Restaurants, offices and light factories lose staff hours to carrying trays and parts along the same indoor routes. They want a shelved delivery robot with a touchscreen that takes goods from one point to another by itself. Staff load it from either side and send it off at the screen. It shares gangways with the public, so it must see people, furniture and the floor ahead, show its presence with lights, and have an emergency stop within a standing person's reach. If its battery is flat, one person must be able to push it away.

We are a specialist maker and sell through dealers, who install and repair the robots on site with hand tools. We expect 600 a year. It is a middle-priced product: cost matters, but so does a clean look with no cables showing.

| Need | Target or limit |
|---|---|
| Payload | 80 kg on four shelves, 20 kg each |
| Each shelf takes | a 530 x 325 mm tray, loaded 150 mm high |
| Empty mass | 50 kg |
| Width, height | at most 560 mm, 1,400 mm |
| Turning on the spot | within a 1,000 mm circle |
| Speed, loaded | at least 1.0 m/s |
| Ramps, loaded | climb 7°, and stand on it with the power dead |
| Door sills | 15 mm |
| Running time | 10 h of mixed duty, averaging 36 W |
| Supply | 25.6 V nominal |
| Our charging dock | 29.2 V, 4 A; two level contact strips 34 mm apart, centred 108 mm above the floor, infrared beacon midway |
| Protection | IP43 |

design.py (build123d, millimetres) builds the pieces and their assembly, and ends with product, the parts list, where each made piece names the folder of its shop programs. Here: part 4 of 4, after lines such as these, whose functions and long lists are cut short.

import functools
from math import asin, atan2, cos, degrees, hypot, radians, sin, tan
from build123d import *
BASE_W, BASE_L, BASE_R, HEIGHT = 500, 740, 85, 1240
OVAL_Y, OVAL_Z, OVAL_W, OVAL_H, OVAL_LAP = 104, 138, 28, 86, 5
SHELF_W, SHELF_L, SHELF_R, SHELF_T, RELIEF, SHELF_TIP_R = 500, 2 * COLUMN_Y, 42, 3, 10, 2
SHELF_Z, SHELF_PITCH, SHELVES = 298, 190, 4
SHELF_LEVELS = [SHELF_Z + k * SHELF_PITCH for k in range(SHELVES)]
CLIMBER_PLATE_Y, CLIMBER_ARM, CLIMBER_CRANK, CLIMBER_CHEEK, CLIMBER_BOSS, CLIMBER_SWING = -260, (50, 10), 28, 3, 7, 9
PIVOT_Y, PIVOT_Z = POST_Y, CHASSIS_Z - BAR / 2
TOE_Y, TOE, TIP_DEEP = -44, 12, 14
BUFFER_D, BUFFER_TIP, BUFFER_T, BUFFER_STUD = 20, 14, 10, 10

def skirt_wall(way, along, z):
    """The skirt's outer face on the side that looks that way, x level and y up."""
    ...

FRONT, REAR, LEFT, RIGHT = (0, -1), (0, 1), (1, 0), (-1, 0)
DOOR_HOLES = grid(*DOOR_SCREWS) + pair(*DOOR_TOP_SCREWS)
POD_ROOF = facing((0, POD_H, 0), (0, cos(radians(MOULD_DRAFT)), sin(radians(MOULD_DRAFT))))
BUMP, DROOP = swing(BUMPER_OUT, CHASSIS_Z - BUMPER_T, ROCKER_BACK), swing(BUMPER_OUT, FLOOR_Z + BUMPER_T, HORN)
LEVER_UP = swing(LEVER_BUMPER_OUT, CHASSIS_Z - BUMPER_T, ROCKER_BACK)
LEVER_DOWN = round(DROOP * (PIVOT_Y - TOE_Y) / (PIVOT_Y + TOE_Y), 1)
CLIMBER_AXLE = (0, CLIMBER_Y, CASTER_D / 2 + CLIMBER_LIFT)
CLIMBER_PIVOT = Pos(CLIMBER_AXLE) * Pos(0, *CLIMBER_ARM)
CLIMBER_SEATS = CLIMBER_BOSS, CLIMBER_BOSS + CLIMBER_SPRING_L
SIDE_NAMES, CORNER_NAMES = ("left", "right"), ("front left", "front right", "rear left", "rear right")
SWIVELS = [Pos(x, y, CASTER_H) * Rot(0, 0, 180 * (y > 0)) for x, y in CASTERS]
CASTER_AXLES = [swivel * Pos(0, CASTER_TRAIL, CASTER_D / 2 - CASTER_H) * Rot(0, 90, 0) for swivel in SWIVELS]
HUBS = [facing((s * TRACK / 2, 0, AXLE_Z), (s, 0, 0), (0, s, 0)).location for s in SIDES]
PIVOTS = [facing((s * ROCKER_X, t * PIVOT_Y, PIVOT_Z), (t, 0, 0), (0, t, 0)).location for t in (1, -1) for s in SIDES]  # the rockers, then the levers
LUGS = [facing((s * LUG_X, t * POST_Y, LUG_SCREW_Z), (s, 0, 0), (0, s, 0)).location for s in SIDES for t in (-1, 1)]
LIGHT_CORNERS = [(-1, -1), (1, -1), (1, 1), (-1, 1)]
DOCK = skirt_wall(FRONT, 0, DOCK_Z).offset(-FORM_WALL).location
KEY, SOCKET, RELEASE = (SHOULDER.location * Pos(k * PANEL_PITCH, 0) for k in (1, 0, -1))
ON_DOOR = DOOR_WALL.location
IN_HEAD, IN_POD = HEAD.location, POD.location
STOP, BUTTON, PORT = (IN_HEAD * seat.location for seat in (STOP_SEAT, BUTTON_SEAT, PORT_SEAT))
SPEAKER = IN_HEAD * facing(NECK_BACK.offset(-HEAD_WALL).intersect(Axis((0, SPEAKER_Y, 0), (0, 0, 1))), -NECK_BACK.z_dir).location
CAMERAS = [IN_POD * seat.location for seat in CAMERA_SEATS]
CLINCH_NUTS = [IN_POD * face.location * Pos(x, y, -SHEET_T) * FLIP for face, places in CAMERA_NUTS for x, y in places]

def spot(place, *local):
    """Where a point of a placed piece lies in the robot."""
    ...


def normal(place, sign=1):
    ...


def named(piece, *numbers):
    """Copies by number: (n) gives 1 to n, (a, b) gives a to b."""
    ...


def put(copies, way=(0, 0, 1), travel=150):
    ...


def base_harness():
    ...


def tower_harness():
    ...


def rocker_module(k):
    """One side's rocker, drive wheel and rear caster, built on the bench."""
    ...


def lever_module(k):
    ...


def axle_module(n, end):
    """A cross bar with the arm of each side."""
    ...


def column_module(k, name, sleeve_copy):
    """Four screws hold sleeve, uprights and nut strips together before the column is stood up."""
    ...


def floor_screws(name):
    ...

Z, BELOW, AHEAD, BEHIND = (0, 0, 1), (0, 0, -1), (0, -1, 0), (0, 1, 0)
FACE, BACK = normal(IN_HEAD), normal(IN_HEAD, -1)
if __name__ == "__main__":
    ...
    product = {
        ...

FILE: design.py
        # The floor sets each rocker and lever; they swing only where the floor is not flat. Their ranges end where the rubber bumpers touch, before they give
        "joints": [
            *[joint for side, pivot, front, hub in zip(SIDE_NAMES, PIVOTS, PIVOTS[2:], HUBS) for joint in (
                {"name": f"{side} suspension", "type": "hinge", "on": "frame", "moves": f"{side} rocker", "at": spot(pivot, 0, 0, 0), "axis": [1, 0, 0], "range": [-BUMP, DROOP], "holds_by": "load"},
                {"name": f"{side} equaliser", "type": "hinge", "on": "frame", "moves": f"{side} lever", "at": spot(front, 0, 0, 0), "axis": [1, 0, 0], "range": [-LEVER_DOWN, LEVER_UP], "holds_by": "load"},
                {"name": f"{side} wheel", "type": "hinge", "on": f"{side} rocker", "moves": f"{side} wheel", "at": spot(hub, 0, 0, 0), "axis": [1, 0, 0]})],
            *[joint for corner, on, swivel, axle in zip(CORNER_NAMES, ("left lever", "right lever", "left rocker", "right rocker"), SWIVELS, CASTER_AXLES) for joint in (
                {"name": f"{corner} swivel", "type": "hinge", "on": on, "moves": f"{corner} fork", "at": spot(swivel, 0, 0, -10), "axis": [0, 0, 1]},
                {"name": f"{corner} caster", "type": "hinge", "on": f"{corner} fork", "moves": f"{corner} caster", "at": spot(axle, 0, 0, 0), "axis": [1, 0, 0]})],
            {"name": "climbing fork", "type": "hinge", "on": "frame", "moves": "climbing fork", "at": spot(CLIMBER_PIVOT, 0, 0, 0), "axis": [1, 0, 0], "range": [-CLIMBER_SWING, 0], "holds_by": "load"},
            {"name": "climbing wheel", "type": "hinge", "on": "climbing fork", "moves": "climbing wheel", "at": list(CLIMBER_AXLE), "axis": [1, 0, 0]}],
        "springs": [{"copy": "Climbing caster spring-1", **{end: [body, spot(CLIMBER_PIVOT, 0, y, CLIMBER_CRANK)] for end, body, y in zip(("to", "from"), ("climbing fork", "frame"), CLIMBER_SEATS)}}],
        "stops": [{"joint": f"{side} suspension", "at": at, "between": [f"Rocker-{k}", f"Rocker bumper-{k + 2 * (at > 0)}"]} for k, side in enumerate(SIDE_NAMES, 1) for at in (DROOP, -BUMP)],
        # The robot's weight on each front caster presses its lever's buffer onto the rocker's toe
        "followers": [{"joint": f"{side} equaliser", "between": [f"Lever buffer-{k}", f"Rocker-{k}"], "toward": -1} for k, side in enumerate(SIDE_NAMES, 1)],
        "drives": [{"joint": f"{side} wheel", "by": [f"Hub stator-{k}", f"Hub magnets-{k}"], "rated": 8.5, "peak": 17, "speed": 810, "brake": True} for k, side in enumerate(SIDE_NAMES, 1)],
        "rolls": {"along": [0, -1, 0], "wheels": [*[[f"{side} wheel", f"Tyre-{k}"] for k, side in enumerate(SIDE_NAMES, 1)],
                                                  *[[f"{corner} caster", f"Caster wheels-{k}"] for k, corner in enumerate(CORNER_NAMES, 1)]]},
        "tools": [{"on": f"Shelf-{k}", "at": [0, 0, z + SHELF_T], "payload_kg": 20} for k, z in enumerate(SHELF_LEVELS, 1)],
        "carries": [{"on": [copy], "newtons": 200} for copy in named("Shelf", SHELVES)],
        # Rails, all on the power board:
        #   25.6 V battery -> 25 A fuse -> two relays in series -> motor driver, which is set to draw 17 A at most (battery and drives leads, XT60).
        #   25.6 V battery -> 7.5 A fuse -> key switch (key lead) -> converters, and -> both contacts of the stop button (stop lead, two loops) -> one relay coil each.
        #     The controller reads both loops and the driver's supply, and closes the relays in turn, so that it finds a welded contact or a bridged loop.
        #   Both hub brakes, 0.5 A each (brake leads): fed through the first loop, and switched only while the second is closed; the controller holds them off at half voltage.
        #     The stop button, the key, a flat battery or a dead controller cuts the drives and lets both brakes close: 24 N m against 16 for the loaded robot on 8 degrees.
        #   25.6 V reserve battery (reserve lead) -> 2 A resettable fuse -> release switch (release lead) -> both brakes, 1 A for 35 minutes, with the main pack flat or out or its fuse blown.
        #     The switch latches, so that one person can push the robot; its closed contact lies in the key's lead, so the drives are dead while the brakes are free.
        #     The reserve is kept full from the 7.5 A fuse through a diode and a thermistor, and feeds nothing else.
        #   29.2 V 4 A from the dock's contacts or the charge socket -> blocking diodes -> the 7.5 A fuse -> battery. The dock's voltage is sensed; the socket's third pin forbids driving.
        #   12 V 2 A -> computer (which feeds both depth cameras over USB) and screen board (touchscreen, speaker, power button, service socket).
        #   12 V 1.4 A, from a converter of their own -> the four light strips; the controller sends only their data.
        #   5 V 0.7 A -> lidar, and controller board (ultrasonic sensor, docking receiver, its own 3.3 V).
        # Each hub motor's phases, Hall sensors and encoder reach their driver channel in one lead.
        # The controller commands the driver over CAN, reads the ultrasonic sensor and the battery's charge, current and temperature over RS485, and talks to the computer on a serial lead.
        # The computer reads lidar and cameras over USB, and the screen board over Ethernet. All that goes to the tower passes the deck socket and its plug.
        # On each board, leads with unlike pins end in plugs of unlike series or pin count, so none fits a wrong header.
        # A sheathed lead is one line for all its cores. Ties, most plug bodies and the 200 mm of slack that let skirt, pod and screen come away are left out
        "cables": base_harness() + tower_harness(),
        # The leads are laid and plugged in as their ends are fitted
        "order": [
            put("Chassis plate-1"), put(named("Climbing caster stud", 4), Z, 20),
            put([f"Climbing caster {part}-1" for part in ("bracket", "fork", "spring", "wheel")], BELOW, 30), put(named("Climbing caster nut", 4), BELOW, 100),
            put(named("Skirt pillar", 4) + named("Rocker bumper", 3, 4), Z, 20), put(named("Pillar screw", 4) + named("Rocker bumper", 2) + named("Rocker bumper", 5, 6), BELOW, 22),
            lever_module(1), lever_module(2), axle_module(2, "front"), rocker_module(1), rocker_module(2), axle_module(1, "rear"),
            # The rear axle is raised ahead of its place and drawn back, so that the rockers' horns pass over the tongues; the front one is hooked over the toes and swung up
            {"put": ["@rear axle"], "path": [[0, 0, -11], [0, -28, 0], [0, 0, -80]]}, put("Dowel-1, Dowel-3", Z, 20), put("Bar screw-1, Bar screw-3", Z, 20),
            {"put": ["@front axle"], "turn": {"at": [0, TOE_Y - BUFFER_TIP / 2, PIVOT_Z], "axis": [1, 0, 0], "angle": 32}, "path": [[0, -20, 0], [0, 0, -80]]},
            put("Dowel-2, Dowel-4", Z, 20), put("Bar screw-2, Bar screw-4", Z, 20),
            put(named("Motor lead grommet", 2), Z, 10), put("Front edge seal-1", AHEAD, 270), put("Rear edge seal-1", BEHIND, 270),
            *[step for k, side in enumerate(SIDE_NAMES, 1) for step in (
                {"group": f"{side} bulkhead", "steps": [put(f"Bulkhead-{k}"), put(f"Bulkhead seal-{k}", Z, 120)]}, put(f"@{side} bulkhead", Z, 20))],
            put(floor_screws("bulkheads")), put(named("Deck post", 4), Z, 20), put(named("Lower post screw", 4), BELOW, 48), {"put": named("Sealant bead", 2), "in_place": "poured"},
            {"group": "lidar", "steps": [put("Lidar stand-1"), put("Lidar-1"), put(named("Lidar screw", 4), BELOW, 20)]},
            {"group": "controller", "steps": [put("Electronics tray-1"), put(named("Standoff", 4), BELOW, 20), put("Controller board-1"), put(named("Board screw", 7, 10))]},
            {"group": "socket", "steps": [put("Socket stand-1"), put("Deck socket-1"), put(named("Flange screw", 4), BELOW, 20)]},
            *[step for name, copy in (("lidar", "@lidar"), ("driver", "Motor driver-1"), ("controller", "@controller"), ("computer", "Computer-1"), ("socket", "@socket"), ("guard", "Battery guard-1"), ("reserve", "Reserve battery-1"))
              for step in (put(copy), put(floor_screws(name)))],
            put(named("Board spacer", 6)), put("Power board-1"), put(named("Board screw", 6)),
            {"group": "dock", "steps": [put("Contact block-1"), put("Docking receiver-1", normal(DOCK), 20)]},
            {"group": "skirt", "steps": [
                put("Skirt-1"), put(named("Side insert", 2), normal(skirt_wall(LEFT, 0, OVAL_Z).location), 10), put(named("Side insert", 3, 4), normal(skirt_wall(RIGHT, 0, OVAL_Z).location), 10),
                put("Ultrasonic sensor-1, Antenna-1", normal(DOCK, -1), 20), put("@dock", normal(DOCK, -1), 20), put(named("Charge contact", 2), normal(DOCK), 20),
                put(named("Contact washer", 4), normal(DOCK, -1), 20), put(named("Contact screw", 4), normal(DOCK, -1), 20), put(named("Rivet nut", len(DOOR_HOLES)), normal(ON_DOOR), 20),
                put(named("Switch seal", 2), normal(KEY), 10), put("Key switch-1, Brake release switch-1", normal(KEY), 40), put("Charge socket-1, Socket cap-1", normal(KEY), 40),
                put([*named("Key switch nut", 2), "Panel nut-1"], normal(KEY, -1), 40),
                put("Lidar grommet-1, Socket grommet-1", Z, 10)]},
            put("@skirt", Z, 200), put(named("Skirt washer", 4), Z, 20), put(named("Skirt screw", 4)),
            column_module(1, "front column", "Front column sleeve-1"), column_module(2, "rear column", "Rear column sleeve-1"),
            # The tower is built on the bench. The rear column is slid up to the shelves in its foot plate's slots, and screwed down last
            {"group": "tower", "steps": [
                put("Deck rail-1"), put(named("Foot plate", 2)), put("Deck rail-2"), *[put(named("Deck lug", k, k + 1), normal(LUGS[k]), 20) for k in (1, 3)], put("Deck plate-1", BELOW),
                put(["Deck plug-1", *named("Light plug", 4)], Z, 40), put(named("Flange screw", 5, 8), BELOW, 20),
                put("Deck cover-1"), put(named("Deck washer", 4)), put(named("Deck screw", 4)), put("Deck mat-1", Z, 20), put("@front column", Z, 20), put(named("Upright screw", 4), BELOW, 50),
                *[step for k in range(SHELVES) for step in (put(f"Shelf-{k + 1}", BEHIND, 20), put(named("Shelf screw", 8 * k + 1, 8 * k + 4), BEHIND, 20))],
                {"put": ["@rear column"], "path": [[0, 1, 0], [0, 0, 10], [0, 60, 0]]},
                *[put(named("Shelf screw", 8 * k + 5, 8 * k + 8), AHEAD, 20) for k in range(SHELVES)], put(named("Upright screw", 5, 8), BELOW, 50)]},
            # It is set down on the posts' spigots, and its four screws are driven from the sides, through the lidar gap
            put("@tower", Z, 40), *[put(named("Upper post screw", k, k + 1), normal(LUGS[k]), 120) for k in (1, 3)],
            *[{"put": [f"Diffuser-{k}"], "path": [[10 * s, 0, 0], [20 * s, 0, 20]]} for k, (s, _) in enumerate(LIGHT_CORNERS, 1)], put("Rear cap-1", Z, 20),
            {"group": "pod", "steps": [put("Camera pod-1"), put("Front window-1", normal(CAMERAS[0]), 10), put("Floor window-1", BEHIND, 70)]},
            {"group": "cameras", "steps": [
                put("Camera bracket-1"), *[put(named("Clinch nut", k + 1, k + 2), normal(CLINCH_NUTS[k]), 3) for k in range(0, 8, 2)],
                *[step for k, place in enumerate(CAMERAS, 1) for step in (put([f"Depth camera-{k}", f"Camera plug-{k}"], normal(place), 30), put(named("Camera screw", 2 * k - 1, 2 * k), normal(place), 20))],
                put("@pod", AHEAD, 80), put(named("Pod screw", 2), normal(IN_POD * POD_ROOF.location), 20)]},
            put(named("Camera lead grommet", 2), AHEAD, 10), put("@cameras", AHEAD, 20), put(named("Camera bracket screw", 2), BEHIND, 60), put(named("Blanking plug", 2), BEHIND, 10),
            {"group": "head back", "steps": [
                put("Head bracket-1"), put(named("Standoff", 5, 8), BACK, 12), put("Head cover-1", BACK, 80), put(named("Head bracket screw", 2), FACE, 50), put("Speaker-1", normal(SPEAKER), 40)]},
            put(named("Neck spacer", 4), Z, 10), put("@head back", Z, 30), put(named("Neck screw", 4), Z, 220), put("Screen board-1", FACE, 60), put(named("Board screw", 11, 14), FACE, 60),
            {"group": "head front", "steps": [
                put("Head shell-1"), put("Stop collar-1", Z, 20), put("Stop button seal-1", Z, 10), put("Emergency stop button-1", Z, 60), put("Panel nut-2", BELOW, 36),
                put("Power button seal-1", normal(BUTTON), 10), put("Power button-1", normal(BUTTON), 30), put("Button nut-1, Microphone membrane-1", normal(BUTTON, -1), 25),
                put("Service socket-1, Port cover-1", normal(PORT), 25), put("Screen tape-1", FACE, 20), put("Touchscreen-1", FACE, 20)]},
            put("@head front", FACE, 60), put(named("Head screw", 4), BACK, 60),
            put("Battery-1", BEHIND, 340),
            {"group": "door", "steps": [put("Rear door-1"), put("Door gasket-1, Battery pad-1", normal(ON_DOOR, -1), 20)]},
            put("@door", normal(ON_DOOR), 30), put(named("Door screw", len(DOOR_HOLES)), normal(ON_DOOR), 20)],
        "show": [
            {"light": True, "seconds": 0.5},
            {"move": {"roll": 300, "rear left swivel": 180, "rear right swivel": -180}, "seconds": 1.2},
            {"move": {"roll": 900}, "seconds": 1.6},
            {"move": {"roll": 800, "front left swivel": 180, "front right swivel": -180, "rear left swivel": 0, "rear right swivel": 0}, "seconds": 1},
            {"move": {"roll": 0}, "seconds": 1.7}],
        # 36 W and 10 hours are a mixed day of waiting and light runs; steady driving under full load gives about 6 hours
        # IP43: boards and battery lie in a bay closed by chassis plate, bulkheads, skirt and door, with a seal at each seam; the posts and wheels stand outside it,
        # and what runs down the posts leaves by the windows in the chassis plate.
        "spec": {"size": [BASE_W, None, HEIGHT], "grams": 50000, "volts": 25.6, "watts": 36, "run_hours": 10, "ip": 43},
    }
